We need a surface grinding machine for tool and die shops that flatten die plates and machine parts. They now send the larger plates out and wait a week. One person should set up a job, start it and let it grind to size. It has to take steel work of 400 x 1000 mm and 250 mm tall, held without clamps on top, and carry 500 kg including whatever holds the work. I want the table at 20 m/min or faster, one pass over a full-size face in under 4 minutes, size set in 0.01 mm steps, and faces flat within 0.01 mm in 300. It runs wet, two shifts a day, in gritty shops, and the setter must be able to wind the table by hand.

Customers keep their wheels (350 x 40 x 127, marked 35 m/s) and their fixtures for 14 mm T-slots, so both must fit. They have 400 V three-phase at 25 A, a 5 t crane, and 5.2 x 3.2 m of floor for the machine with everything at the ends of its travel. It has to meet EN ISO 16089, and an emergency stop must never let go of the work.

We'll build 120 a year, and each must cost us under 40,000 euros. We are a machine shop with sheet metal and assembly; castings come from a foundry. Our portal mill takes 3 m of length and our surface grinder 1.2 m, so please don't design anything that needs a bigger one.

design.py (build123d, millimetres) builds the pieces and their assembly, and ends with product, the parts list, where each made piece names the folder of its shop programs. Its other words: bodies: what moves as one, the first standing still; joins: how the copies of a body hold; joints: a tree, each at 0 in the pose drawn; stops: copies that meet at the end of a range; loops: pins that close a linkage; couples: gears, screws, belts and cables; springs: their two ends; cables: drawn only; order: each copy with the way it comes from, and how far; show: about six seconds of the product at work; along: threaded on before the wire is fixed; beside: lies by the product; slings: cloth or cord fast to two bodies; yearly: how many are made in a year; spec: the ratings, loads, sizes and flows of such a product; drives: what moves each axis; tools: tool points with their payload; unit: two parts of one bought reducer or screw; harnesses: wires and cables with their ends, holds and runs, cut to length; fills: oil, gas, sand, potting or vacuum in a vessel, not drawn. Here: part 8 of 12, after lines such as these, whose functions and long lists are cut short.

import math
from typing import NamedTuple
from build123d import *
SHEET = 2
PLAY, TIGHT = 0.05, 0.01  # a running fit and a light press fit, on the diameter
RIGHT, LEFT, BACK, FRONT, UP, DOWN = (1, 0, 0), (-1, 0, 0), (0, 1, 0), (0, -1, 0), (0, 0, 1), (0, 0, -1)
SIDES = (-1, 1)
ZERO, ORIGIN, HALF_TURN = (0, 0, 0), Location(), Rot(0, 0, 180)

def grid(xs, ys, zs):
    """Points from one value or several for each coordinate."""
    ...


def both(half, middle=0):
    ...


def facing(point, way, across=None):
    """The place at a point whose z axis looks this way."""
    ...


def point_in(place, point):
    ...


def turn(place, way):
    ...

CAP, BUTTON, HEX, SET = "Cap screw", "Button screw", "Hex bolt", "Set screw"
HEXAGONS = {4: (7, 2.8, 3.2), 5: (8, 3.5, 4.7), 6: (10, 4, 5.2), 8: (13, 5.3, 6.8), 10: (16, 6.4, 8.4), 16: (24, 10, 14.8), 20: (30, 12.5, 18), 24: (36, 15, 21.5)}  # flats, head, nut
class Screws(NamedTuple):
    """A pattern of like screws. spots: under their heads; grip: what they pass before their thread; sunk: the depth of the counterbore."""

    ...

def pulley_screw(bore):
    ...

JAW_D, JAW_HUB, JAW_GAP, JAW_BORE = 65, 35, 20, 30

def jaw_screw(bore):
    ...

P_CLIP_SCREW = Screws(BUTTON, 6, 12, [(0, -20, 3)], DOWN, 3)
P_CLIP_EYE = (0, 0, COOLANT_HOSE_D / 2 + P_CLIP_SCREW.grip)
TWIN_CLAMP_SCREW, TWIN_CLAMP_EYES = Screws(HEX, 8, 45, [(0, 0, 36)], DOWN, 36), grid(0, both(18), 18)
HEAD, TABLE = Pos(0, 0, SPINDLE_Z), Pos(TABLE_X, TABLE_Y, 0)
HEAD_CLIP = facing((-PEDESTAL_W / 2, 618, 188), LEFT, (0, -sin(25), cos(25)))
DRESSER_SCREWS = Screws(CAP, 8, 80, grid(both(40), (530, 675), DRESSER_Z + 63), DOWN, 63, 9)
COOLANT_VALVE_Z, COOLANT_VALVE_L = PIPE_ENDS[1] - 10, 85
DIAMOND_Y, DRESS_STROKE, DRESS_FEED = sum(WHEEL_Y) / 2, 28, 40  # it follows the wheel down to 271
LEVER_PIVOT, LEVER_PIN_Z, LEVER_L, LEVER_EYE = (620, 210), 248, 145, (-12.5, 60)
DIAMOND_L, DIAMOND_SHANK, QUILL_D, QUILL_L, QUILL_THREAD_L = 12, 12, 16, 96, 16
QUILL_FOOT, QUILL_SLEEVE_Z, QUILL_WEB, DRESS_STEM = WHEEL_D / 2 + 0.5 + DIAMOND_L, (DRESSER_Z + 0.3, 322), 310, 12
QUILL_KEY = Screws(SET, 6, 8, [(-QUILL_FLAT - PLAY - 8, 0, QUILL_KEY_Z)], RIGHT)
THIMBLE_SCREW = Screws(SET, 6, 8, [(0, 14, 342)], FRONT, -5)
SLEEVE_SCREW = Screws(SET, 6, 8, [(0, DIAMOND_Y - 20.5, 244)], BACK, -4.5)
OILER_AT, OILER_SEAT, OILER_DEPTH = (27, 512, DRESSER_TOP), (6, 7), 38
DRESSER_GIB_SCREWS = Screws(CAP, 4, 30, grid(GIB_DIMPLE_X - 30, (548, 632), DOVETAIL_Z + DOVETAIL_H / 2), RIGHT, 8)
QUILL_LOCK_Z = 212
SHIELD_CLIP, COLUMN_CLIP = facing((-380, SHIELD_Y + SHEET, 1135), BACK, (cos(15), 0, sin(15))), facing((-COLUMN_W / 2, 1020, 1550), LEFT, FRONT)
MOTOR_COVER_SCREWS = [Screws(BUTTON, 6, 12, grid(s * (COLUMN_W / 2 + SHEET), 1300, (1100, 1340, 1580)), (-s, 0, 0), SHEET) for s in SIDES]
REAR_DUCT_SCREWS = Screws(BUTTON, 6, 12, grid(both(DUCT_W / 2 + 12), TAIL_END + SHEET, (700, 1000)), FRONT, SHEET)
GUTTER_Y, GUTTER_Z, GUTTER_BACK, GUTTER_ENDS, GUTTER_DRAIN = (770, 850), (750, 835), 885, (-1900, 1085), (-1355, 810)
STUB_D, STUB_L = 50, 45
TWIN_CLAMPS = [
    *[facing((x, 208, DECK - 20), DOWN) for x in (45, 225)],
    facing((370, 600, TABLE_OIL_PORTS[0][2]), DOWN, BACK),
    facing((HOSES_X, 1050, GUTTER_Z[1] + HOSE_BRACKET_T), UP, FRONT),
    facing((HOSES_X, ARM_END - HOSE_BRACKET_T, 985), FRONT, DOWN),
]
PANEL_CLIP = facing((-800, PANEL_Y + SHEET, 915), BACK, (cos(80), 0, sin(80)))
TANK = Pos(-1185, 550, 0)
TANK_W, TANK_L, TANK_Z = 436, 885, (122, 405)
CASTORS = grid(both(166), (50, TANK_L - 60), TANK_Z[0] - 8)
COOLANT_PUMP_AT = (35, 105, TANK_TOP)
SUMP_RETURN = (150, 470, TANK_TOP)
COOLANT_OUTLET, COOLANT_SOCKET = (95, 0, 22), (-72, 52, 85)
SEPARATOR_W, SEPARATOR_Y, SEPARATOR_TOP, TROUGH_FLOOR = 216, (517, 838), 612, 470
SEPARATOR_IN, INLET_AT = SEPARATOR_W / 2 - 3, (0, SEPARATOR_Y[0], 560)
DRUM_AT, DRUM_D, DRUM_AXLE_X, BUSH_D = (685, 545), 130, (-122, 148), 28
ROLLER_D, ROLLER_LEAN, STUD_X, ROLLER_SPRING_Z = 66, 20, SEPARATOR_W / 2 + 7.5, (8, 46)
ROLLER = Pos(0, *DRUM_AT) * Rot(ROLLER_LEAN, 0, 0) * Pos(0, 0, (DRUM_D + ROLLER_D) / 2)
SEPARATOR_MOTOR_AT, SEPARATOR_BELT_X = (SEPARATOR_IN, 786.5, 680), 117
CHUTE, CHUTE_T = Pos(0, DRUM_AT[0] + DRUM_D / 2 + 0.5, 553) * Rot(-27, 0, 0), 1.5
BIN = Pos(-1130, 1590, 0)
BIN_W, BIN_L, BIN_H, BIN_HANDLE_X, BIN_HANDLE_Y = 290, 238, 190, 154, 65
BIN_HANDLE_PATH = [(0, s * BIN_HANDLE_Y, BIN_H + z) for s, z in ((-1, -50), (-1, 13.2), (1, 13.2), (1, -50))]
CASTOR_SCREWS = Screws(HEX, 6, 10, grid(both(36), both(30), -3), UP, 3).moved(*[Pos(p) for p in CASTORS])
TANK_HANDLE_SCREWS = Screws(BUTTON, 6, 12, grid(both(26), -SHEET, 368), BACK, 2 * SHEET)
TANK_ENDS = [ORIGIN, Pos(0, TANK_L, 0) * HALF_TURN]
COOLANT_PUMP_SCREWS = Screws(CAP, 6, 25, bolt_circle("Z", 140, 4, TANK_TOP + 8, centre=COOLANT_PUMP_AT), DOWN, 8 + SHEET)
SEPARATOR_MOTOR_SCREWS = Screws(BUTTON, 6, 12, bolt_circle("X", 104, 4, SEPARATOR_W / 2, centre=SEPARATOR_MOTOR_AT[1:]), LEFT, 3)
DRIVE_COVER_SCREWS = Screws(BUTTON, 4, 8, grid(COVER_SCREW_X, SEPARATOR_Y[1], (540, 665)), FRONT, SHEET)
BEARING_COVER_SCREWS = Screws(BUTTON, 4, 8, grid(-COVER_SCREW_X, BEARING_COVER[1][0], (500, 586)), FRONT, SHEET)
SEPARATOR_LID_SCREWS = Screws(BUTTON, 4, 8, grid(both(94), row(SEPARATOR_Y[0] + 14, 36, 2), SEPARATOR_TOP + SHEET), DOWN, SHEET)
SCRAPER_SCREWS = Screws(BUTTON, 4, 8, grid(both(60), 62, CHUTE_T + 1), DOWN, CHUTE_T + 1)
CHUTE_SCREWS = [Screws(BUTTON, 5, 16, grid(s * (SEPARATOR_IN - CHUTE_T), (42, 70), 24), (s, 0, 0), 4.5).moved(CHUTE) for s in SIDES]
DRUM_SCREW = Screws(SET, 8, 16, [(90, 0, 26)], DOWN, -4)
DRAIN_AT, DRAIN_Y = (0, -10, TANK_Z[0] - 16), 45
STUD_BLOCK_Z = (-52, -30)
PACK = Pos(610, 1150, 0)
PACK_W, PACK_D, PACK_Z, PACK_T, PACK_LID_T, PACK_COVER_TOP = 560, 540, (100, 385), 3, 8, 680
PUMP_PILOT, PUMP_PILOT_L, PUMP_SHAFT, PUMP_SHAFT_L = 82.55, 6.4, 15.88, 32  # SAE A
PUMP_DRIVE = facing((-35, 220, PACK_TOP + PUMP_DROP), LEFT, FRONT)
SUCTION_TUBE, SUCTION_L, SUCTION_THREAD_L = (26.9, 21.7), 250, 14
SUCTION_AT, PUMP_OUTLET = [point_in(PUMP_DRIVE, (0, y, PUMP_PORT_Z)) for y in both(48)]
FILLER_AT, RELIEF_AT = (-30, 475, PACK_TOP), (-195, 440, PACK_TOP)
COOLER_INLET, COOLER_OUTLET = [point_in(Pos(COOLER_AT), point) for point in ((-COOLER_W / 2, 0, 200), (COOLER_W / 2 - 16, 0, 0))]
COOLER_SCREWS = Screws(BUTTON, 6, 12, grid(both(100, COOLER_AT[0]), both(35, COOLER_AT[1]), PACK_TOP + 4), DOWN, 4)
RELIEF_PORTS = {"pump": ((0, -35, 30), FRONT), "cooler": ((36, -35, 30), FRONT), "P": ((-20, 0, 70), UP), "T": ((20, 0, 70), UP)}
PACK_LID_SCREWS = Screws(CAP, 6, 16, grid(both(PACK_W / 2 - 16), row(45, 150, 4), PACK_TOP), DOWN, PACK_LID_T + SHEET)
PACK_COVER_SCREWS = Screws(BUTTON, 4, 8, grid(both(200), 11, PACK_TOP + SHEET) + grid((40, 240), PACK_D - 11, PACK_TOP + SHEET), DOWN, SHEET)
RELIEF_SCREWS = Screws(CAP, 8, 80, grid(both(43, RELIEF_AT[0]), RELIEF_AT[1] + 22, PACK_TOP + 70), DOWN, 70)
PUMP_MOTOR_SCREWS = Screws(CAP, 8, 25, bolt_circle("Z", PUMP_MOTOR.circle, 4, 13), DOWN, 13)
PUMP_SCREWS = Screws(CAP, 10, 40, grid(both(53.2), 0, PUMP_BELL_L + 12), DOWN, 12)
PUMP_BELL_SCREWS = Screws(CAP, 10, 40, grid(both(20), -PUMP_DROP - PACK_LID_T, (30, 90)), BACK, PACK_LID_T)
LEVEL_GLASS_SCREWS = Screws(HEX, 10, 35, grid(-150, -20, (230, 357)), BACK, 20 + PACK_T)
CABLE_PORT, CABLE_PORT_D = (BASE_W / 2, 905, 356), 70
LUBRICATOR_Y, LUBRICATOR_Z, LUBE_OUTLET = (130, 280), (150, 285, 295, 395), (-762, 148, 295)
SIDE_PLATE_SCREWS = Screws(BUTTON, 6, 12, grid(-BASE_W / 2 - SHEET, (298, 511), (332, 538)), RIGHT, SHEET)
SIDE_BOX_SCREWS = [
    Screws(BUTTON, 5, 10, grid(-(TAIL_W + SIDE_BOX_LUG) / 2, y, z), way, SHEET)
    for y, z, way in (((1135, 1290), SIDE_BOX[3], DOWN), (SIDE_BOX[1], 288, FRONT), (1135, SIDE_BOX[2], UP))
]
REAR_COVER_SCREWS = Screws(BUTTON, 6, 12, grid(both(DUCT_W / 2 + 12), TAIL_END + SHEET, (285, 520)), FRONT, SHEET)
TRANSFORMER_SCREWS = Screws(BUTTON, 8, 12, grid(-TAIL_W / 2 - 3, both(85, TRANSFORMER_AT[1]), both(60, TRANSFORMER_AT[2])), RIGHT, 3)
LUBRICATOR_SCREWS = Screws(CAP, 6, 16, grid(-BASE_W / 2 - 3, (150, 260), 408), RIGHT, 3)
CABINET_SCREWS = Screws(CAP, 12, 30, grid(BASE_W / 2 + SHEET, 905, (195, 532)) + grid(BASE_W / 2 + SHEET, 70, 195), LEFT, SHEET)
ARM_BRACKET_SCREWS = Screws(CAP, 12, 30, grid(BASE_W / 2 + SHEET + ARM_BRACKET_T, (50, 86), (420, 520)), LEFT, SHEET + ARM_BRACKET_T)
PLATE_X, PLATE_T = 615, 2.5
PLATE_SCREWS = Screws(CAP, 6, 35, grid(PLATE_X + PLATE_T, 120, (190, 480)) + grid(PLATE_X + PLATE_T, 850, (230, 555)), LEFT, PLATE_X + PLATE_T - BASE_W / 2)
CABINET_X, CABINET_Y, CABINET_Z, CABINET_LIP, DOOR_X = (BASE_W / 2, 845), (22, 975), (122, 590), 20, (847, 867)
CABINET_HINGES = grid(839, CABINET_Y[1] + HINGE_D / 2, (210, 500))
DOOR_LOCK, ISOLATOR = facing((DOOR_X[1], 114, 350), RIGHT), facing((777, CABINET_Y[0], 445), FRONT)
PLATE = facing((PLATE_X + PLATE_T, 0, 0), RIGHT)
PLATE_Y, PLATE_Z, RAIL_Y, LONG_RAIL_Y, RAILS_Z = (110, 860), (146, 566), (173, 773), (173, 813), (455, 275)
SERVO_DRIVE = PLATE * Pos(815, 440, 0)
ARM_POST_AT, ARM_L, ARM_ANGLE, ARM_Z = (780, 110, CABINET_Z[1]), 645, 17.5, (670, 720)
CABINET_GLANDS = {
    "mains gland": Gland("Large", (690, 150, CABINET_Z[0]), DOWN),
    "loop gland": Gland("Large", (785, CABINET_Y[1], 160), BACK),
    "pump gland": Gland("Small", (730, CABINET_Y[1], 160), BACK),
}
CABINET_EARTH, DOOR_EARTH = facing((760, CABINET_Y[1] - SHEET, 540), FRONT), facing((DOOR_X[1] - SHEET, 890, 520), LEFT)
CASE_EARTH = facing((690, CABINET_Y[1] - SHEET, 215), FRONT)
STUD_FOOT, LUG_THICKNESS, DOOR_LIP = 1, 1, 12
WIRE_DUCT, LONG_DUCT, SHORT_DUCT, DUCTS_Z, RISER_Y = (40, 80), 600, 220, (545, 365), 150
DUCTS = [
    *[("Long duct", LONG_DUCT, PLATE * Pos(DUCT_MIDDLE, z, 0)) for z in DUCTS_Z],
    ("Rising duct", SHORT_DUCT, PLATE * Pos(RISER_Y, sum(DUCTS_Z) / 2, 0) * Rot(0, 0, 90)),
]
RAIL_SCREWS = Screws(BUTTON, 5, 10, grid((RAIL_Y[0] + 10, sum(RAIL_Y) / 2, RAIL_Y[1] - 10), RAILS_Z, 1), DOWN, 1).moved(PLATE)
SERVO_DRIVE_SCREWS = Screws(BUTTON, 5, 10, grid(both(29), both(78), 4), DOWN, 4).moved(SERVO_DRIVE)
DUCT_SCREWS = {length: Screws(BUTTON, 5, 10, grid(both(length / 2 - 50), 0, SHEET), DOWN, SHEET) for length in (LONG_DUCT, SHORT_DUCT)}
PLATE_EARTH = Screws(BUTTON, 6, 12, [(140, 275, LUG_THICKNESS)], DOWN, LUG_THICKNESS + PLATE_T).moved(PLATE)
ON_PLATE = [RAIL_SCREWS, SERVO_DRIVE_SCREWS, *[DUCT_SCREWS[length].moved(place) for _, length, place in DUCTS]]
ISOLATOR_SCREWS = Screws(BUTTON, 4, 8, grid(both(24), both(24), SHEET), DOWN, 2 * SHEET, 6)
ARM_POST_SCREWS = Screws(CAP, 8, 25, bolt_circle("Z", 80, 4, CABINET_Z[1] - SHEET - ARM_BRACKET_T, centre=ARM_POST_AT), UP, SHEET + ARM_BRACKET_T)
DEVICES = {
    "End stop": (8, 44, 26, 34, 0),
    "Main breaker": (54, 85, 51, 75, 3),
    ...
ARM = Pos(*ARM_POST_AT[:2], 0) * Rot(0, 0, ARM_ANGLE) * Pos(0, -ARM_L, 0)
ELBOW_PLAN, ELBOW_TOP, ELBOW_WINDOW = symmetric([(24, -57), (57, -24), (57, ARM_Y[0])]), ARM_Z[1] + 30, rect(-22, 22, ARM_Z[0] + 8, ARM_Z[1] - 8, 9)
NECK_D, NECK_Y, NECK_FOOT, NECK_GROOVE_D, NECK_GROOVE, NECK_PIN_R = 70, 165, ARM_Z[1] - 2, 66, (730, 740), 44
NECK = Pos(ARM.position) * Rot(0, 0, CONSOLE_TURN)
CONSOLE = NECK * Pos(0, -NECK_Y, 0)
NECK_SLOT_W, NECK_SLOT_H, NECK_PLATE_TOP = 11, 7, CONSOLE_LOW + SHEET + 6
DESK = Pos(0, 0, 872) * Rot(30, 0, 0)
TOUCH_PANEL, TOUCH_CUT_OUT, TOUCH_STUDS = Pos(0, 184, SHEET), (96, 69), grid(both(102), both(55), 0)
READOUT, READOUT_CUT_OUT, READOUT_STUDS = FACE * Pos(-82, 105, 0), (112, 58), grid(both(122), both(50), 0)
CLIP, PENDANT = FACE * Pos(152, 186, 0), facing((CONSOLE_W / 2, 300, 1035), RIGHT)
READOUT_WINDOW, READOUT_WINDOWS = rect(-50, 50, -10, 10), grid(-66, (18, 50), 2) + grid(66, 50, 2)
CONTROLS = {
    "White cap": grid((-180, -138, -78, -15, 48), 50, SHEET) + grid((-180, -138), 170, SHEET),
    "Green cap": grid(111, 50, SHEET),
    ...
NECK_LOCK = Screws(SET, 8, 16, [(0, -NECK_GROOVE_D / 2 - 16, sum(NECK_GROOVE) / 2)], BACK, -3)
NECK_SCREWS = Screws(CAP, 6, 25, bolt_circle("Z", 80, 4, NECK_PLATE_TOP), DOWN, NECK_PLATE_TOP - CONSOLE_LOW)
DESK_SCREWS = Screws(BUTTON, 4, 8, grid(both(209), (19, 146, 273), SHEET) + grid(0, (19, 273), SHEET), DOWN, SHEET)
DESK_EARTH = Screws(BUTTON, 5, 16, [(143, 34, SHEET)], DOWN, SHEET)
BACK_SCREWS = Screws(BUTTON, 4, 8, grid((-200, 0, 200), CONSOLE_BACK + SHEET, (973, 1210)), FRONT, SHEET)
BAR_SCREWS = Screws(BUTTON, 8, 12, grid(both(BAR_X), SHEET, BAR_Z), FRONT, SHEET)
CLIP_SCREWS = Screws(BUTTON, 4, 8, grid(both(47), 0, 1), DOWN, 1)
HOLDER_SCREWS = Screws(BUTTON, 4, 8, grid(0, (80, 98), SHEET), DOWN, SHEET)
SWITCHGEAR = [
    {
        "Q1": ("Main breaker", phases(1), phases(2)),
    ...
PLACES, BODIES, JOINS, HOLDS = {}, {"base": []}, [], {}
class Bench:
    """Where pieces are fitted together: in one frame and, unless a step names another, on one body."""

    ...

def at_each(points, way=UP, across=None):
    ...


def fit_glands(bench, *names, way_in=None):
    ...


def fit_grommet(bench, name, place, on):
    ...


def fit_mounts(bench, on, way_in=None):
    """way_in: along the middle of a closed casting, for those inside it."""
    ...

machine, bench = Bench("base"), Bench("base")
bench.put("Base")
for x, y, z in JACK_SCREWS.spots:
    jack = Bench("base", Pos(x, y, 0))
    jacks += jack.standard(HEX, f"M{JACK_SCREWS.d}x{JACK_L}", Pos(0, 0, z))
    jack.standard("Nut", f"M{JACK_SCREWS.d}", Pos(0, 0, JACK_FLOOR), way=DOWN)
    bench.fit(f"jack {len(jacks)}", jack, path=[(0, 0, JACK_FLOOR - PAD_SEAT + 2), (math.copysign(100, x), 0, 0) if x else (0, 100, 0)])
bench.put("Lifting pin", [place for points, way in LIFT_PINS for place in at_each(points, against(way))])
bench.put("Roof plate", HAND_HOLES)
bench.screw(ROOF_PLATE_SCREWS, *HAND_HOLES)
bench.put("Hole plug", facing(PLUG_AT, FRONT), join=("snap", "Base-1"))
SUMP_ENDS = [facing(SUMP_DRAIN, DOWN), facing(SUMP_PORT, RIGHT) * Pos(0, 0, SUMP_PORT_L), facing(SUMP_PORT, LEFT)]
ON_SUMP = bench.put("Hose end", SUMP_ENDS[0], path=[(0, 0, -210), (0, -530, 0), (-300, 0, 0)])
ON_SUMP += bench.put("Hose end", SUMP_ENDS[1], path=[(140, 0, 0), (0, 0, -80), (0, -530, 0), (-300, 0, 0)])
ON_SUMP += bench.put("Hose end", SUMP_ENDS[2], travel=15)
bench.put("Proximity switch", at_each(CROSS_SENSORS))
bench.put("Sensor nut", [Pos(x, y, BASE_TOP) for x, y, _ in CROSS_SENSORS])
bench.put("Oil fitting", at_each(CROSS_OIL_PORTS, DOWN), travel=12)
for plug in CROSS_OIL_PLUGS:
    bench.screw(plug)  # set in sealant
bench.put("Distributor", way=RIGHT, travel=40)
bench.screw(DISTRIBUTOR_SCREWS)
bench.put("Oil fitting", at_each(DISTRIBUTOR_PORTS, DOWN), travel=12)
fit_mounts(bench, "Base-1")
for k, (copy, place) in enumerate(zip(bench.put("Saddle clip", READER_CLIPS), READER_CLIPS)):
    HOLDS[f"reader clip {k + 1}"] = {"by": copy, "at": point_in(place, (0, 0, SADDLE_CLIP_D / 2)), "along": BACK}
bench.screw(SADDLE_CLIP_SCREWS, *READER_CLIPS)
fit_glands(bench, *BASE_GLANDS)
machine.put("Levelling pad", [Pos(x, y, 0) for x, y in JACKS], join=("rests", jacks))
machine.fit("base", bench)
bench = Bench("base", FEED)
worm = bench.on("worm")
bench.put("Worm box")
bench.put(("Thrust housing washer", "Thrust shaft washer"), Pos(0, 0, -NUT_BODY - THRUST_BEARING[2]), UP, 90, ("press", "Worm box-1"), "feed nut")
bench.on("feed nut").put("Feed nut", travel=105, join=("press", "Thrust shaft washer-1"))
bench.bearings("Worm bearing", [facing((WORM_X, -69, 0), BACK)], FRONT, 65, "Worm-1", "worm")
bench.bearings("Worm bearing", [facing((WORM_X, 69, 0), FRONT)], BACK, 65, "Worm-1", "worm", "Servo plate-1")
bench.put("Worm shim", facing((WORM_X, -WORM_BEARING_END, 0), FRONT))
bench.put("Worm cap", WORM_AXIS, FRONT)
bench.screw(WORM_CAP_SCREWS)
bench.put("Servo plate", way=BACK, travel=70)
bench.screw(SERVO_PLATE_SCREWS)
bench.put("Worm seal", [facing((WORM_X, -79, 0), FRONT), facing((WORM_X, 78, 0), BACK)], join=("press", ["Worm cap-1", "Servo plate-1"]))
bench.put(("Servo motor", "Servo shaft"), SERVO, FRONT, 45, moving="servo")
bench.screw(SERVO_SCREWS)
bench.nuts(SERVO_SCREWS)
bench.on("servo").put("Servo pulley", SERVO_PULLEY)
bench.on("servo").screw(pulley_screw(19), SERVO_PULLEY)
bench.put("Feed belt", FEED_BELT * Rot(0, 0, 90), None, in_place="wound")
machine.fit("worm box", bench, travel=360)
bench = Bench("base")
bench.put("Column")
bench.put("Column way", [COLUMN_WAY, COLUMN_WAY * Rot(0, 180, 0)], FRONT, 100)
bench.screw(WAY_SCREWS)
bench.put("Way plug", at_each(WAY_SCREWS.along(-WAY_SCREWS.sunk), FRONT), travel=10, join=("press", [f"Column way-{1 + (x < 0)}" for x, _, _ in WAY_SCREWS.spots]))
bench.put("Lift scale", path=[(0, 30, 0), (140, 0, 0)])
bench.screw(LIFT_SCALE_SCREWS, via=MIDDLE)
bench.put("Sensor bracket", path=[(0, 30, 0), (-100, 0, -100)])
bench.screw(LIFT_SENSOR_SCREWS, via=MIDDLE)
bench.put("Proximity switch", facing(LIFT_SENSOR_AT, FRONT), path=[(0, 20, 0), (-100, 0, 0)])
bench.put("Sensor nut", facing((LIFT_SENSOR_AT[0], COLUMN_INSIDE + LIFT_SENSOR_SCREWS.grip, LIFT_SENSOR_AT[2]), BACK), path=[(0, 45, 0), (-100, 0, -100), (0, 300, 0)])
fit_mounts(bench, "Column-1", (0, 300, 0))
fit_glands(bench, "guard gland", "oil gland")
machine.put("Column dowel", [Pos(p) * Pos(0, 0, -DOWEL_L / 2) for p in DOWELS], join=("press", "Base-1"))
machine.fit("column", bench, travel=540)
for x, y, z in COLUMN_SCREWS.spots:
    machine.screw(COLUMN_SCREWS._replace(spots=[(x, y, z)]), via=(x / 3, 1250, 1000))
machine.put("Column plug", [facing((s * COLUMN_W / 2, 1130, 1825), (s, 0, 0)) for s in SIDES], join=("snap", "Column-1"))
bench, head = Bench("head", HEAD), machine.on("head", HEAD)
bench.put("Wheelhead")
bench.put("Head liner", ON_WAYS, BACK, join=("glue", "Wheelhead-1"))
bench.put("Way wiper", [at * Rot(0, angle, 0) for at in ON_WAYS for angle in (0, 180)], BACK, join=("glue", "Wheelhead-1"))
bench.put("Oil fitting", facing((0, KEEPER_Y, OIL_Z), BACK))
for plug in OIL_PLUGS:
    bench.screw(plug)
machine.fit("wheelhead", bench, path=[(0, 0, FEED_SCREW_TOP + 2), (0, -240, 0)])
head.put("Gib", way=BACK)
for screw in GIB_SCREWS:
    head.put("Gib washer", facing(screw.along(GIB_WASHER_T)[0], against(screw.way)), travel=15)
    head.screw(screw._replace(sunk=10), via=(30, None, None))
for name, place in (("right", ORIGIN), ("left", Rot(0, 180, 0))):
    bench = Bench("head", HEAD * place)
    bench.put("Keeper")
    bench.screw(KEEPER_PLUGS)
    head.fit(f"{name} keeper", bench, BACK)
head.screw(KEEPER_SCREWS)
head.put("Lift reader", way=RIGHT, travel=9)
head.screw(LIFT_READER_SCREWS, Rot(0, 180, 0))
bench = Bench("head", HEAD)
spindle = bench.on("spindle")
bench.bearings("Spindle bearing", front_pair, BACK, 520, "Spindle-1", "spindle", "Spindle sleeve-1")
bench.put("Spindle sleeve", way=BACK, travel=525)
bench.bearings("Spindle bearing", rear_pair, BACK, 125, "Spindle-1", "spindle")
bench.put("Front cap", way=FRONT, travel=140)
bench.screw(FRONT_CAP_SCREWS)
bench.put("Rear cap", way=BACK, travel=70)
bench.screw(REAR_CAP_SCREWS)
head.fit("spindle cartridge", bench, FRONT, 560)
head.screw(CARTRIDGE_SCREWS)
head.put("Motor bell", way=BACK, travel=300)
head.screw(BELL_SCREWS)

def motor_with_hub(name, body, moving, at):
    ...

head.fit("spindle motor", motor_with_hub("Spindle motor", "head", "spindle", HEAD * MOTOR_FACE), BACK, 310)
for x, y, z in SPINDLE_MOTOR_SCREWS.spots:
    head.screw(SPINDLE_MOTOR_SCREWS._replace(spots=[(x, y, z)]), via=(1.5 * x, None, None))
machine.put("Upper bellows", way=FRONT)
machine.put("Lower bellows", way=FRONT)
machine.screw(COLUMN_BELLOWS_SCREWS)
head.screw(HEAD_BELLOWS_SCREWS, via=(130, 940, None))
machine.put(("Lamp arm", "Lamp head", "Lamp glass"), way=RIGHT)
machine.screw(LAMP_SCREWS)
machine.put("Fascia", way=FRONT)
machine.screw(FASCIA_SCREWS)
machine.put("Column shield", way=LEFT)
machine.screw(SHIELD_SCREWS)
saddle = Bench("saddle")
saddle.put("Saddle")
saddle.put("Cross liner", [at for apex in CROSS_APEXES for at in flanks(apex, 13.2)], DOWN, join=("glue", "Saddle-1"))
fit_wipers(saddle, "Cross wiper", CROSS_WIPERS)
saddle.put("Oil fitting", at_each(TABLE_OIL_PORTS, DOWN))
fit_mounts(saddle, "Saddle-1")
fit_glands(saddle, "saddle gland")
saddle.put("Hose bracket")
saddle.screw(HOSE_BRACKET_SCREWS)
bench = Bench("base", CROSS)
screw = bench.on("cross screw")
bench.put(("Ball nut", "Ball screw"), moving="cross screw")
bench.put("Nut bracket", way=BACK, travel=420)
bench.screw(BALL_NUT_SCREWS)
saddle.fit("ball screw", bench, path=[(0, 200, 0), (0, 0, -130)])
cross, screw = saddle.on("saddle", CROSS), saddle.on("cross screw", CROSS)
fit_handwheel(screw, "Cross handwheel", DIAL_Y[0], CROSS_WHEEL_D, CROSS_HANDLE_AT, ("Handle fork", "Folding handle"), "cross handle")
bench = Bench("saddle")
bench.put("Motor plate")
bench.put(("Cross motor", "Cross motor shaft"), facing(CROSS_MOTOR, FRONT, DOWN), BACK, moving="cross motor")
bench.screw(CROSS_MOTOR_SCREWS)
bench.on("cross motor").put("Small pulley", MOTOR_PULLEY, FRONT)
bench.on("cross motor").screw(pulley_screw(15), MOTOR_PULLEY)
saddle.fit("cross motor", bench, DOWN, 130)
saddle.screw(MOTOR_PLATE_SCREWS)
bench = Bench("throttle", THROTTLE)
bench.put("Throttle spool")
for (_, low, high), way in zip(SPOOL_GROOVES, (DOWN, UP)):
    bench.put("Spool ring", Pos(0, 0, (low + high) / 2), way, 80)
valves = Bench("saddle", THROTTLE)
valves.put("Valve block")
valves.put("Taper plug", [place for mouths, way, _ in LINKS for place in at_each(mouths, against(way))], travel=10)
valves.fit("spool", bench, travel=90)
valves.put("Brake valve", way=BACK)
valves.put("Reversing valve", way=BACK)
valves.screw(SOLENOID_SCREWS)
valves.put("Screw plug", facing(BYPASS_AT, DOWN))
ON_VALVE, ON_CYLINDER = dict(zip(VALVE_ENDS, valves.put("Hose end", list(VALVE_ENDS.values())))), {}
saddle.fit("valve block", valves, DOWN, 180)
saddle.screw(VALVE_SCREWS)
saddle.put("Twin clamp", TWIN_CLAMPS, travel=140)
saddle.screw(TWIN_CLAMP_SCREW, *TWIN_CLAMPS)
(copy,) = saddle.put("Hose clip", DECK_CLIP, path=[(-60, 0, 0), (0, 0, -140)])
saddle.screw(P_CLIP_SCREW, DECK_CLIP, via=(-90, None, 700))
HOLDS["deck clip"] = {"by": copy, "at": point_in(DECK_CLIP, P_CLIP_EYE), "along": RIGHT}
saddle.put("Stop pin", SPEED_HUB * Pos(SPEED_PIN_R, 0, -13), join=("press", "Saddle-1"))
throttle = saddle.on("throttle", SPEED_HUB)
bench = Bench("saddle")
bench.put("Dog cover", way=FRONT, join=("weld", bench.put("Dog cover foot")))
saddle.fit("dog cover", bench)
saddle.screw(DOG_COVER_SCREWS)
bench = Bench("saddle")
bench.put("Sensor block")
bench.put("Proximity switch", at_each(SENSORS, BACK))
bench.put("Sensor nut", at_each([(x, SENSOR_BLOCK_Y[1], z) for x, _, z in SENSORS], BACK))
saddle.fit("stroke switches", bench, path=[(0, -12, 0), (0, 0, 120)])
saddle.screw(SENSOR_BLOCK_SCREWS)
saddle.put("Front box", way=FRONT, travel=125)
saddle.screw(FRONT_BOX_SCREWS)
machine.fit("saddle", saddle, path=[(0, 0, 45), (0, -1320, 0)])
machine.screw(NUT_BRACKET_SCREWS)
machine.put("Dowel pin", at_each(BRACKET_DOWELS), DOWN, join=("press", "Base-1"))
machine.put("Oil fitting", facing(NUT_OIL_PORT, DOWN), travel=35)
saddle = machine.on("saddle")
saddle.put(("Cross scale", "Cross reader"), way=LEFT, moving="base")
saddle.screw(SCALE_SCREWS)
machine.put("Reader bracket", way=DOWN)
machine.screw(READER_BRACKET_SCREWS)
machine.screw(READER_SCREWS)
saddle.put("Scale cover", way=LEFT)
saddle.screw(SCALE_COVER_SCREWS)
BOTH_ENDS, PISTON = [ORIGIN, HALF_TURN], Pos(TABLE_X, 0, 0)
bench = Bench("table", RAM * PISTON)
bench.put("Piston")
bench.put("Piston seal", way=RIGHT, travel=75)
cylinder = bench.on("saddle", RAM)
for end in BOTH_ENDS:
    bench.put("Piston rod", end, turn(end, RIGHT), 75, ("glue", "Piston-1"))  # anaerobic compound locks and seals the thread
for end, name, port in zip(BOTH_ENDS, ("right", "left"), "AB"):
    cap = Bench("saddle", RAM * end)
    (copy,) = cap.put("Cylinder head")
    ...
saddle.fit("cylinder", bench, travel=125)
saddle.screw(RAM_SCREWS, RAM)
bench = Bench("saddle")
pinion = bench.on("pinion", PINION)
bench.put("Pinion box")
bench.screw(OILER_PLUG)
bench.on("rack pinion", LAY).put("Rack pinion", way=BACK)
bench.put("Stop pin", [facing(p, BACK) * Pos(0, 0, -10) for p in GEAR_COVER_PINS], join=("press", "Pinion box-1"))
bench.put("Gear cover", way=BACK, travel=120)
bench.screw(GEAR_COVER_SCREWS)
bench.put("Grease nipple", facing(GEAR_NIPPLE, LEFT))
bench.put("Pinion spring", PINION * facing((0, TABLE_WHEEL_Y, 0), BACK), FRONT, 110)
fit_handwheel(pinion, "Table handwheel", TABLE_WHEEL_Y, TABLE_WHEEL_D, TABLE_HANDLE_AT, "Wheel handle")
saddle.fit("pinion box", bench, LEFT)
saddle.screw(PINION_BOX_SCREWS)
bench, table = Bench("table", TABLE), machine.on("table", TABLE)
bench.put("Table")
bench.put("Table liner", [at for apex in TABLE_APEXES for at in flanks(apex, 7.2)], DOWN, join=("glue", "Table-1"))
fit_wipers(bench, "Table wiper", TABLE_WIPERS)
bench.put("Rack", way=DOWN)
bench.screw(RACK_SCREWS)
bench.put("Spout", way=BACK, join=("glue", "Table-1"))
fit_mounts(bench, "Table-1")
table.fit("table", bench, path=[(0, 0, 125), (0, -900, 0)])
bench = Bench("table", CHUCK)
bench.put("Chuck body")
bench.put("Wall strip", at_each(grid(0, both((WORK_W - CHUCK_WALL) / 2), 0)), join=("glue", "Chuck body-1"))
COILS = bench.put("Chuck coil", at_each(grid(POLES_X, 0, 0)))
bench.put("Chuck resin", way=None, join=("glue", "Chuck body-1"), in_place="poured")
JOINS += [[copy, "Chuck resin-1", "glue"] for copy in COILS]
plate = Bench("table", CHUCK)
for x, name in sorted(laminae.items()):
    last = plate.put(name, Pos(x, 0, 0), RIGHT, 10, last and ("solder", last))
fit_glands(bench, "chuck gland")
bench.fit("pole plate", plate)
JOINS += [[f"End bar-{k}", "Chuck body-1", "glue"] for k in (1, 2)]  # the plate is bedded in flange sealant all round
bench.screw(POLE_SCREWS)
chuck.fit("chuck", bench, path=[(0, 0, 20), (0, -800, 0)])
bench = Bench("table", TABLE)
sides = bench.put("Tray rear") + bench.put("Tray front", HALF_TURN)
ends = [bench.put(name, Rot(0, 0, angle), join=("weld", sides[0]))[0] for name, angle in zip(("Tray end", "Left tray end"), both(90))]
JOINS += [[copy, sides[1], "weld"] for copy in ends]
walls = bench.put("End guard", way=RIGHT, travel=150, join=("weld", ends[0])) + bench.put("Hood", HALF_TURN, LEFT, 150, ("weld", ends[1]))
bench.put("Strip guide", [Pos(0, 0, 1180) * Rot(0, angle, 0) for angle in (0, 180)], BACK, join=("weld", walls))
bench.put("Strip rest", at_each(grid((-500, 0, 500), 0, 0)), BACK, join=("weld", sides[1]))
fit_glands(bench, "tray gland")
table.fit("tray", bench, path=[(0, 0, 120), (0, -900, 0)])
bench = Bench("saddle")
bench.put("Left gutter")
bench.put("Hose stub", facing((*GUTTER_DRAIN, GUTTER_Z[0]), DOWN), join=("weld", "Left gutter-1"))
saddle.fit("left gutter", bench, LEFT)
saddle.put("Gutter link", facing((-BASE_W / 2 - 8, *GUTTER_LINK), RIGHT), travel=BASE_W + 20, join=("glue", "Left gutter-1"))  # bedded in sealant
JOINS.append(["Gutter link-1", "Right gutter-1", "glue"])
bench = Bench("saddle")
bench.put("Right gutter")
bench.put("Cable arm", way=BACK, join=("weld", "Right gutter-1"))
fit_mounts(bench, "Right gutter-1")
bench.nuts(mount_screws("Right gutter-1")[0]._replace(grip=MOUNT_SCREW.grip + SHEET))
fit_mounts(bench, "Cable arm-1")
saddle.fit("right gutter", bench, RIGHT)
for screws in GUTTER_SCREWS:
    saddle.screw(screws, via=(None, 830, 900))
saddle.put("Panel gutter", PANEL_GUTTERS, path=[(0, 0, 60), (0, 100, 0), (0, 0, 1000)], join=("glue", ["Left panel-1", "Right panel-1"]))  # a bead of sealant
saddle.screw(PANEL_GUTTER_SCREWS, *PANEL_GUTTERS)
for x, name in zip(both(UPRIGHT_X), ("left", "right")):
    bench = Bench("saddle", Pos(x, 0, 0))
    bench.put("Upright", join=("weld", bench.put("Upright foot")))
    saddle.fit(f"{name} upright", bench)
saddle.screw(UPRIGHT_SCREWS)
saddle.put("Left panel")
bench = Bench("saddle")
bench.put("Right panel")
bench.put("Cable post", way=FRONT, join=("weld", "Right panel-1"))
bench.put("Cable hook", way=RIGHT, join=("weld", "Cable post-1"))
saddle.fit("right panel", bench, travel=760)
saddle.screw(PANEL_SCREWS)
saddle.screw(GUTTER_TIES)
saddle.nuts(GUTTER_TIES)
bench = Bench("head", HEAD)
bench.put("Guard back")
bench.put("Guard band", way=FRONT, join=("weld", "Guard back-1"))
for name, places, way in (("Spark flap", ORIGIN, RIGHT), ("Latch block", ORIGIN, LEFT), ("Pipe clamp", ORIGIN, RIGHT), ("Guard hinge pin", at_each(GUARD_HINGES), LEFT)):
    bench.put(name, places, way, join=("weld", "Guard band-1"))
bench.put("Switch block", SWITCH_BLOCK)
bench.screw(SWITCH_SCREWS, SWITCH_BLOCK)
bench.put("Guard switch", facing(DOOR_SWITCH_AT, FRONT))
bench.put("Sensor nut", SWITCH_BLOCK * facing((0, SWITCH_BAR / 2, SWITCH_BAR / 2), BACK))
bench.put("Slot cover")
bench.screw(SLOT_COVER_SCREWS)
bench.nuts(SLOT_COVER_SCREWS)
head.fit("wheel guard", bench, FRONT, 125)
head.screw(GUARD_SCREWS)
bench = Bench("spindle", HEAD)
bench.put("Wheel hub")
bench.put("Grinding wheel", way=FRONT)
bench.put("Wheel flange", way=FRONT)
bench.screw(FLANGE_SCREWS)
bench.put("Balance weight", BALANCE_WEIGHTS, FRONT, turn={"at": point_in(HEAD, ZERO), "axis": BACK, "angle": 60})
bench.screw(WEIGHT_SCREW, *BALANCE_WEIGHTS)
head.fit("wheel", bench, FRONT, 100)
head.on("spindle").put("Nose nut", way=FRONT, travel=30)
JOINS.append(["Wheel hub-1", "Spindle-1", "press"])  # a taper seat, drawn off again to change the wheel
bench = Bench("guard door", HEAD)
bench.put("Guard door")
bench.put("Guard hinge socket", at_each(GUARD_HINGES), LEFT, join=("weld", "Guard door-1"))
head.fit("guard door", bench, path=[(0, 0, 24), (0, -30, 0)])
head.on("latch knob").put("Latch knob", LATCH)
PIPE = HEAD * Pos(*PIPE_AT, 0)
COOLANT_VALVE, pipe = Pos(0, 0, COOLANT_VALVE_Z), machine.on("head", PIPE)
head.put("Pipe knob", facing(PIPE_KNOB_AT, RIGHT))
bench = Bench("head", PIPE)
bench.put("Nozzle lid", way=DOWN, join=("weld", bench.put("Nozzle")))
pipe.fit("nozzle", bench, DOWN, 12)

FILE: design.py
DRESSER_LEVER, QUILL = Pos(51.9, *LEVER_PIVOT), HEAD * Pos(0, DIAMOND_Y, 0)
head.put("Dresser body")
head.screw(DRESSER_SCREWS)
head.put("Oil cup", Pos(OILER_AT), join=("press", "Dresser body-1"))
slide = head.on("dresser slide")
slide.put("Dresser slide", way=FRONT, travel=170)
head.put("Dresser gib", way=BACK, travel=200)
head.standard("Nut", "M4", at_each(DRESSER_GIB_SCREWS.mouths(), LEFT), travel=10)
head.screw(DRESSER_GIB_SCREWS)
(dresser_pin,) = slide.put("Dowel pin", facing((9, LEVER_PIVOT[0], LEVER_PIN_Z), RIGHT), join=("press", "Dresser slide-1"))
head.on("dresser lever").put("Dresser lever", DRESSER_LEVER, RIGHT)
head.put("Lever pivot", facing((50, *LEVER_PIVOT), RIGHT))
head.on("dresser lever").put("Ball knob", DRESSER_LEVER * Pos(5, 0, LEVER_L - 2))
bench = Bench("dresser slide", QUILL)
bench.put("Quill sleeve")
bench.on("thimble").put("Dresser screw", way=DOWN, travel=170)
bench.on("thimble").put("Thimble")
bench.on("thimble").screw(THIMBLE_SCREW)
bench.on("quill").put("Dresser quill", way=DOWN, travel=110)
bench.on("quill").put("Diamond", Pos(0, 0, QUILL_FOOT), DOWN)
slide.put("Slot shutter", Pos(0, DIAMOND_Y, 0), FRONT, 145, ("glue", "Quill sleeve-1"))
head.fit("quill", bench, travel=140)
slide.screw(SLEEVE_SCREW)
(quill_key,) = head.on("dresser slide", QUILL).screw(QUILL_KEY)  # set with thread-locking compound
slide.put("Quill lock", facing((0, DIAMOND_Y + (QUILL_D - 3 * TIGHT) / 2, QUILL_LOCK_Z), BACK), travel=10)

# Transformer and lubricator
for name, way, patterns in (
    ("Transformer", LEFT, [TRANSFORMER_SCREWS]),
    (("Lubricator", "Lubricator tank", "Lubricator cap"), LEFT, [LUBRICATOR_SCREWS]),
):
    machine.put(name, way=way)
    machine.screw(*patterns)
machine.put("Oil fitting", Pos(LUBE_OUTLET), path=[(0, 0, 12), (0, -40, 0)])

# Cabinet


def fit_earth_stud(bench, place, on):
    bench.put("Earth stud", place, travel=20, join=("weld", on))
    bench.standard("Nut", "M5", place * Pos(0, 0, STUD_FOOT + LUG_THICKNESS), travel=15)


bench = Bench("base")
bench.put("Cabinet")
bench.put("Cabinet front", way=FRONT, join=("weld", "Cabinet-1"))
bench.put("Cabinet rear", way=BACK, join=("weld", "Cabinet-1"))
bench.put("Cabinet hinge pin", at_each(CABINET_HINGES, UP, FRONT), BACK, join=("weld", "Cabinet rear-1"))
bench.put("Door seal", way=RIGHT, join=("glue", "Cabinet-1"))
bench.put("Port grommet", facing(CABLE_PORT, RIGHT), travel=10)
fit_glands(bench, *CABINET_GLANDS, way_in=(200, 0, 0))
for place in (CABINET_EARTH, CASE_EARTH):
    fit_earth_stud(bench, place, "Cabinet rear-1")
bench.put("Isolator", ISOLATOR, BACK)
bench.put(("Isolator plate", "Isolator knob"), ISOLATOR, moving="isolator")
bench.screw(ISOLATOR_SCREWS, ISOLATOR)
machine.fit("cabinet", bench, RIGHT)
machine.screw(CABINET_SCREWS)
machine.put("Arm bracket", path=[(0, 90, 0), (0, 0, -30), (260, 0, 0)])
machine.screw(ARM_BRACKET_SCREWS, via=(900, 330, None))
bench = Bench("base")
bench.put("Mounting plate")
for screws in ON_PLATE:
    bench.clinch(screws, "Mounting plate-1", t=PLATE_T)
rails = [bench.put(name, PLATE * Pos(0, z, 0))[0] for name, z in zip(("Rail", "Long rail"), RAILS_Z)]
bench.screw(RAIL_SCREWS)
ON_RAILS = {}
for rail, z, (start, end), devices in zip(rails, RAILS_Z, (RAIL_Y, LONG_RAIL_Y), SWITCHGEAR):
    y = start + 1
    for tag, (name, *_) in [(None, ["End stop"]), *devices.items(), (None, ["End stop"])]:
        place = PLATE * Pos(y + DEVICES[name][0] / 2, z, 0)
        (copy,) = bench.put(name, place, BACK, end - y + 2, not tag and ("clamp", rail))
        ON_RAILS[tag], y = (name, copy, place), y + DEVICES[name][0]
for name, length, place in DUCTS:
    bench.put(name, place)
    bench.screw(DUCT_SCREWS[length], place)
bench.screw(PLATE_EARTH)
bench.nuts(PLATE_EARTH)
fit_mounts(bench, "Mounting plate-1")
bench.put("Servo drive", SERVO_DRIVE)
PLATE_FITTED = bench.screw(SERVO_DRIVE_SCREWS)[-1]
machine.put("Plate spacer", at_each(PLATE_SCREWS.along(PLATE_T), LEFT), RIGHT)
machine.fit("mounting plate", bench, RIGHT, 240)
machine.screw(PLATE_SCREWS)

# Console
bench = Bench("base", ARM)
bench.put("Console arm")
for name, place, way in (("Arm post", ARM.inverse() * Pos(*ARM_POST_AT[:2], 0), DOWN), ("Arm cap", ORIGIN, BACK), ("Elbow", ORIGIN, FRONT)):
    bench.put(name, place, way, join=("weld", "Console arm-1"))
(neck_pin,) = bench.put("Stop pin", Pos(0, NECK_PIN_R, ELBOW_TOP - 14), join=("press", "Elbow-1"))
machine.fit("console arm", bench, FRONT, 160)
machine.screw(ARM_POST_SCREWS, via=(None, None, 530))
fit_grommet(machine, "riser", facing(ARM_POST_AT, DOWN) * Pos(0, 0, ARM_POST_SCREWS.grip), "Arm bracket-1")
machine.on("console", NECK).put("Neck")
(neck_lock,) = machine.screw(NECK_LOCK, ARM)
bench, console = Bench("console", CONSOLE), machine.on("console", CONSOLE)
bench.put("Console floor")
bench.put("Neck plate", Pos(0, NECK_Y, 0), join=("weld", "Console floor-1"))
bench.clinch(BACK_SCREWS, "Console floor-1", which=slice(0, None, 2))
sheet = Bench(bench.body, bench.at)
sheet.put("Console shell")
sheet.clinch(DESK_SCREWS, "Console shell-1", DESK)
sheet.clinch(CLIP_SCREWS, "Console shell-1", CLIP)
sheet.clinch(BACK_SCREWS, "Console shell-1", which=slice(1, None, 2))
bench.fit("console shell", sheet)
bench.put("Console left", way=LEFT)
sheet = Bench(bench.body, bench.at)
sheet.put("Console right")
sheet.clinch(HOLDER_SCREWS, "Console right-1", PENDANT)
bench.fit("console side", sheet, RIGHT)
JOINS.append(["Console shell-1", "Console floor-1", "weld"])
JOINS += [[f"Console {side}-1", other, "weld"] for side in ("left", "right") for other in ("Console floor-1", "Console shell-1", "Neck plate-1")]
bench.put("Grab bar", way=FRONT)
bench.screw(BAR_SCREWS, via=(None, 120, None))
fit_glands(bench, "pendant gland")
bench.put(("Readout", "Keypad"), READOUT, join=("glue", "Keypad-1"))
bench.put("Readout window", [READOUT * at for at in at_each(READOUT_WINDOWS)], join=("glue", "Readout-1"))
bench.standard("Nut", "M4", [READOUT * Pos(0, 0, -SHEET) * at for at in at_each(READOUT_STUDS, DOWN)], travel=10)
bench.put("Paper clip", CLIP)
bench.screw(CLIP_SCREWS, CLIP)
bench.put("Pendant holder", PENDANT)
bench.screw(HOLDER_SCREWS, PENDANT)
console.fit("console", bench)
console.screw(NECK_SCREWS, Pos(0, NECK_Y, 0))
fit_grommet(console, "neck", Pos(0, NECK_Y, NECK_PLATE_TOP), "Neck plate-1")
console.put(("Pendant", "Pendant dial", "Pendant cord"), PENDANT, join=("rests", "Pendant holder-1"))
bench = Bench("console", CONSOLE * DESK)
bench.put("Desk plate")
bench.put(("Touch panel", "Touch screen"), TOUCH_PANEL, join=("glue", "Touch screen-1"))
bench.standard("Nut", "M4", [TOUCH_PANEL * Pos(0, 0, -SHEET) * at for at in at_each(TOUCH_STUDS, DOWN, BACK)], travel=10)
bench.put("Stop disc", at_each(CONTROLS["Stop mushroom"]))
HOUSINGS = {"White cap": "Push button", "Green cap": "Push button", "Selector knob": "Selector", "Stop mushroom": "Emergency stop"}
ON_DESK = {}
for name, points in CONTROLS.items():
    disc = Pos(0, 0, 0.5 * (name == "Stop mushroom"))
    fitted = bench.put((HOUSINGS[name], name) if name in HOUSINGS else name, [disc * at for at in at_each(points)])
    if name not in ("Stop mushroom", "Blanking plug"):
        ON_DESK |= zip(points, fitted)
bench.put("Panel nut", at_each([(u, v, 0) for points in CONTROLS.values() for u, v, _ in points], DOWN))
bench.screw(DESK_EARTH)
(desk_nut,) = bench.nuts(DESK_EARTH)
bench.nuts(DESK_EARTH._replace(grip=SHEET + HEXAGONS[5][2] + LUG_THICKNESS))
fit_mounts(bench, "Touch panel-1")
console.fit("desk", bench, turn(DESK, UP))
console.screw(DESK_SCREWS, DESK)

# Power pack
pack = Bench("base", PACK)
PACK_MIDDLE = Pos(0, PACK_D, 0) * HALF_TURN
pack.put("Oil tank")
pack.put("Pack foot", at_each(grid(both(PACK_W / 2 - 32), (32, PACK_D - 32), 0)), DOWN, join=("weld", "Oil tank-1"))
pack.put("Oil baffle", travel=290, join=("weld", "Oil tank-1"))
pack.put("Tank ledge", [ORIGIN, PACK_MIDDLE], join=("weld", "Oil tank-1"))


def fit_drain(bench, tank, floor):
    at = Pos(0, 0, floor - TANK_Z[0])
    bench.put("Drain block", at, DOWN, join=("weld", tank))
    bench.put("Screw plug", at * facing(DRAIN_AT, FRONT))


fit_drain(pack, "Oil tank-1", PACK_Z[0])
pack.put("Level glass", way=FRONT)
pack.nuts(LEVEL_GLASS_SCREWS)
fit_mounts(pack, "Oil tank-1")
pack.put("Lid gasket")
PUMP_HUB = facing((0, 0, 60 + JAW_GAP), DOWN, LEFT)
bench = Bench("base", PACK * PUMP_DRIVE)
bench.put(("Oil pump", "Oil pump shaft"), moving="oil pump")
bench.on("oil pump").put("Pump hub", PUMP_HUB)
bench.on("oil pump").screw(jaw_screw(PUMP_SHAFT), PUMP_HUB)
bench.on("oil pump").put("Coupling spider", PUMP_HUB)
drive = Bench("base", PACK * PUMP_DRIVE)
drive.put("Pump bell")
drive.fit("pump motor", motor_with_hub("Pump motor", "base", "oil pump", PACK * PUMP_DRIVE), DOWN, 85)
drive.screw(PUMP_MOTOR_SCREWS)
drive.fit("oil pump", bench)
drive.screw(PUMP_SCREWS)
lid = Bench("base", PACK)
lid.put("Oil tank lid")
lid.put("Oil cooler", travel=225)
lid.screw(COOLER_SCREWS)
lid.fit("pump drive", drive)
lid.screw(PUMP_BELL_SCREWS, PUMP_DRIVE)
lid.put("Suction pipe", Pos(SUCTION_AT), DOWN, 80)
lid.put("Strainer", Pos(SUCTION_AT) * Pos(0, 0, SUCTION_THREAD_L - SUCTION_L), DOWN)
lid.put("Relief valve", Pos(RELIEF_AT), travel=225)
lid.screw(RELIEF_SCREWS)
PUMP_ELBOWS = [facing(PUMP_OUTLET, UP, BACK), Pos(RELIEF_AT) * facing(*RELIEF_PORTS["pump"], UP)]
RELIEF_ENDS = {name: Pos(RELIEF_AT) * facing(*RELIEF_PORTS[name]) for name in "PT"}
COOLER_ENDS = [Pos(RELIEF_AT) * facing(*RELIEF_PORTS["cooler"], UP), facing(COOLER_INLET, LEFT)]
ON_COOLER = lid.put("Hose elbow", COOLER_ENDS[0]) + lid.put("Hose end", COOLER_ENDS[1])
ON_PUMP, ON_RELIEF = lid.put("Hose elbow", PUMP_ELBOWS), dict(zip(RELIEF_ENDS, lid.put("Hose end", list(RELIEF_ENDS.values()))))
lid.put("Oil filler", Pos(FILLER_AT))
pack.fit("tank top", lid, travel=300)
pack.screw(PACK_LID_SCREWS)
bench = Bench("base", PACK)
bench.put("Pack cover")
fit_glands(bench, "pack gland")
pack.fit("pack cover", bench, travel=290)
pack.screw(PACK_COVER_SCREWS)
machine.fit("power pack", pack, BACK, 300)

# Coolant unit
tank = Bench("base", TANK)
tank.put("Coolant tank")
tank.put("Baffle", at_each(grid(0, (260, 480), 0)), travel=290, join=("weld", "Coolant tank-1"))
tank.put("Castor pad", [Pos(x, y, 0) for x, y, _ in CASTORS], DOWN, join=("weld", "Coolant tank-1"))
tank.put(("Castor fork", "Castor wheel"), at_each(CASTORS, UP, LEFT), DOWN)
tank.screw(CASTOR_SCREWS)
fit_drain(tank, "Coolant tank-1", TANK_Z[0])
for end in TANK_ENDS:
    tank.put("Tank handle", end, turn(end, FRONT))
tank.screw(TANK_HANDLE_SCREWS, *TANK_ENDS)
tank.nuts(TANK_HANDLE_SCREWS, *TANK_ENDS)
lid = Bench("base", TANK)
lid.put("Tank lid")
for name, places in (("Lid handle", ORIGIN), ("Separator left", ORIGIN), ("Separator right", ORIGIN), ("Separator back", at_each(grid(0, (SEPARATOR_Y[0] + 6, 800), 0)))):
    lid.put(name, places, join=("weld", "Tank lid-1"))
RETURN_BLOCK = facing(SUMP_RETURN, DOWN, FRONT) * Pos(0, -DRAIN_Y, -TANK_Z[0])
lid.put("Drain block", RETURN_BLOCK, UP, join=("weld", "Tank lid-1"))
CHEEKS = ["Separator right-1", "Separator left-1"]
lid.put("Separator trough", way=FRONT, travel=240)
JOINS += [["Separator trough-1", cheek, "weld"] for cheek in CHEEKS]
lid.clinch(SEPARATOR_LID_SCREWS, "Separator trough-1")
lid.put("Hose stub", facing(INLET_AT, FRONT), join=("weld", "Separator trough-1"))
STUDS, DRUM = [ROLLER * Pos(x, 0, 0) for x in (STUD_X, -STUD_X)], Pos(0, *DRUM_AT)
lid.put("Stud block", STUDS, join=("weld", CHEEKS))
for screws, cheek, angle in zip((DRIVE_COVER_SCREWS, BEARING_COVER_SCREWS), CHEEKS, (0, 180)):
    lid.put("Cover lug", [Pos(0, y, z) * Rot(0, angle, 0) for _, y, z in screws.mouths()], BACK, join=("weld", cheek))
lid.put("Separator lid")
lid.screw(SEPARATOR_LID_SCREWS)
for end, cheek in zip(BOTH_ENDS, CHEEKS):
    lid.put("Drum bush", DRUM * end, turn(end, RIGHT), join=("press", cheek))
drum = lid.on("drum", TANK * DRUM)
drum.put("Magnetic drum", travel=200)
drum.put("Drum axle", way=RIGHT, travel=245)
drum.screw(DRUM_SCREW._replace(sunk=40))
bench = Bench("base", TANK * CHUTE)
bench.put("Chute")
bench.put("Scraper")
bench.screw(SCRAPER_SCREWS)
bench.nuts(SCRAPER_SCREWS)
lid.fit("chute", bench, turn(CHUTE, BACK), 110)
for screws in CHUTE_SCREWS:
    lid.screw(screws)
    lid.nuts(screws)
SEPARATOR_MOTOR = facing(SEPARATOR_MOTOR_AT, RIGHT)
DRUM_PULLEY, SEPARATOR_PULLEY = at_each([(SEPARATOR_BELT_X, *DRUM_AT), (SEPARATOR_BELT_X, *SEPARATOR_MOTOR_AT[1:])], RIGHT)
lid.put(("Separator motor", "Separator motor shaft"), SEPARATOR_MOTOR, LEFT, 45, moving="drum motor")
lid.screw(SEPARATOR_MOTOR_SCREWS)
for body, name, bore, place in (("drum", "Large pulley", 20, DRUM_PULLEY), ("drum motor", "Small pulley", 15, SEPARATOR_PULLEY)):
    lid.on(body).put(name, place)
    lid.on(body).screw(pulley_screw(bore), place)
lid.put("Separator belt", facing(DRUM_PULLEY.position, RIGHT, SEPARATOR_PULLEY.position - DRUM_PULLEY.position), None, in_place="wound")
lid.put("Roller stud", [at * Pos(0, 0, STUD_BLOCK_Z[1] + 108) for at in STUDS], travel=15)
bench = Bench("base", TANK * ROLLER)
bench.put("Roller axle")
bench.on("roller").put("Squeeze roller", way=RIGHT, travel=230)
bench.put("Roller collar", [facing((s * 98.2, 0, 0), (s, 0, 0)) for s in SIDES], join=("press", "Roller axle-1"))
lid.fit("roller", bench, turn(ROLLER, UP), 90)
lid.put("Roller spring", [at * Pos(0, 0, ROLLER_SPRING_Z[0]) for at in STUDS], travel=75)
lid.put("Wing nut", [at * Pos(0, 0, ROLLER_SPRING_Z[1]) for at in STUDS], travel=35)
lid.put("Drive cover", way=RIGHT)
lid.screw(DRIVE_COVER_SCREWS)
lid.put("Bearing cover", way=LEFT)
lid.screw(BEARING_COVER_SCREWS)
lid.put(("Coolant pump", "Coolant impeller"), Pos(COOLANT_PUMP_AT), travel=225, moving="impeller")
lid.screw(COOLANT_PUMP_SCREWS)
lid.nuts(COOLANT_PUMP_SCREWS)
tank.fit("separator", lid, travel=225)
JOINS.append(["Tank lid-1", "Coolant tank-1", "rests"])
machine.fit("coolant unit", tank, LEFT, 300)

bench = Bench("base", BIN)
bench.put("Sludge bin")
for end in BOTH_ENDS:
    bench.put("Bin end", end, turn(end, BACK), join=("weld", "Sludge bin-1"))
bench.put("Bin rim", join=("weld", "Sludge bin-1"))
bench.put("Bin handle", at_each(grid(both(BIN_HANDLE_X), 0, 0)), travel=70, join=("rests", "Bin rim-1"))
bench.put("Stop nut", at_each(grid(both(BIN_HANDLE_X), both(BIN_HANDLE_Y), BIN_HANDLE_PATH[0][2] + 8), DOWN, BACK), travel=12)
machine.fit("bin", bench, BACK)
BIN_COPIES = [copy for step in bench.steps for copy in step["put"]]

# Cuffs of the coolant hoses
GUTTER_STUB, INLET_STUB = facing((*GUTTER_DRAIN, GUTTER_Z[0] - STUB_L), DOWN), TANK * facing(INLET_AT, FRONT) * Pos(0, 0, STUB_L)
PUMP_TAIL, VALVE_TAIL = TANK * Pos(COOLANT_PUMP_AT) * facing(COOLANT_OUTLET, RIGHT), PIPE * COOLANT_VALVE * Pos(0, 0, COOLANT_VALVE_L)
for body, name, place, on in (
    ("saddle", "Drain", GUTTER_STUB, "Hose stub-1"),
    ("base", "Drain", INLET_STUB, "Hose stub-2"),
    ("base", "Coolant", PUMP_TAIL, "Coolant pump-1"),
    ("head", "Coolant", VALVE_TAIL, "Coolant valve-1"),
):
    machine.on(body).put((f"{name} cuff", f"{name} clip"), place * facing(ZERO, DOWN, LEFT), turn(place, UP), 35, ("clamp", on))

# Clips and clamps, closed round the hoses
for name, body, place, sheet in (("panel", "saddle", PANEL_CLIP, SHEET), ("shield", "base", SHIELD_CLIP, SHEET), ("column", "base", COLUMN_CLIP, 0), ("head", "head", HEAD * HEAD_CLIP, 0)):
    (copy,) = machine.on(body).put("Hose clip", place, travel=30)
    machine.on(body).screw(P_CLIP_SCREW, place)
    if sheet:
        machine.on(body).standard("Nut", "M6", place * facing(P_CLIP_SCREW.along(P_CLIP_SCREW.grip + sheet)[0], DOWN), path=[(0, -9, 0), (120, 0, 0), (0, 0, 650)])
    HOLDS[f"{name} clip"] = {"by": copy, "at": point_in(place, P_CLIP_EYE), "along": turn(place, RIGHT)}
for k, place in enumerate(TWIN_CLAMPS):
    HOLDS |= {f"{port} clamp {k + 1}": {"by": f"Twin clamp-{k + 1}", "at": point_in(place, eye), "along": turn(place, RIGHT)} for port, eye in zip("PT", TWIN_CLAMP_EYES)}
SUMP_ENDS.append(TANK * RETURN_BLOCK * facing(DRAIN_AT, FRONT))
ON_SUMP += machine.put("Hose end", SUMP_ENDS[-1], travel=15)

# Covers and doors, once the wiring is in
for name, way, patterns in (
    ("Side plate", LEFT, [SIDE_PLATE_SCREWS]),
    ("Side box", LEFT, SIDE_BOX_SCREWS),
    ("Rear cover", BACK, [REAR_COVER_SCREWS]),
    ("Motor cover", BACK, MOTOR_COVER_SCREWS),
):
    machine.put(name, way=way, travel=200)
    for screws in patterns:
        machine.screw(screws)
bench = Bench("base")
bench.put("Rear duct")
fit_glands(bench, "reader gland")
machine.fit("rear duct", bench, BACK, 120)
machine.screw(REAR_DUCT_SCREWS)

for duct, (_, length, place) in zip(("Long duct-1", "Long duct-2", "Rising duct-1"), DUCTS):
    machine.put("Long duct lid" if length == LONG_DUCT else "Short duct lid", place, travel=20, join=("clamp", duct))  # it clips over the duct's fingers
console.put("Console back", way=BACK)
console.screw(BACK_SCREWS)
bench = Bench("cabinet door")
bench.put("Cabinet door")
bench.put("Door lip", [Pos(0, y - s * (DOOR_LIP + SHEET) / 2, 0) for y, s in zip(CABINET_Y, SIDES)], LEFT, join=("weld", "Cabinet door-1"))
bench.put("Cabinet hinge socket", at_each(CABINET_HINGES, UP, FRONT), BACK, join=("weld", "Cabinet door-1"))
fit_earth_stud(bench, DOOR_EARTH, "Cabinet door-1")
bench.put(("Door lock", "Lock handle"), DOOR_LOCK, moving="door lock")
bench.put("Panel nut", DOOR_LOCK * facing((0, 0, -SHEET), DOWN), travel=25)
bench.on("door lock", DOOR_LOCK).put("Lock tongue", way=DOWN)
bench.on("door lock", DOOR_LOCK).screw(Screws(BUTTON, 6, 12, [(0, 0, -27)], UP))
machine.fit("cabinet door", bench, path=[(0, 0, 24), (0, 14, 0), (40, 0, 0)])


# ---------------------------------------------------------------- Drain hose, from the gutter to the separator

DRAIN_LOOP, RIB_D, RIB_PITCH = [(-1449, 800, 578), (-1530, 795, 470), (-1545, 825, 392), (-1490, 880, 391), (-1412, 920, 440), (-1270, 945, 520)], 5, 12
DRAIN_LINE = Edge.make_spline([GUTTER_STUB.position, *map(Vector, DRAIN_LOOP), INLET_STUB.position], [Vector(DOWN), Vector(BACK)])
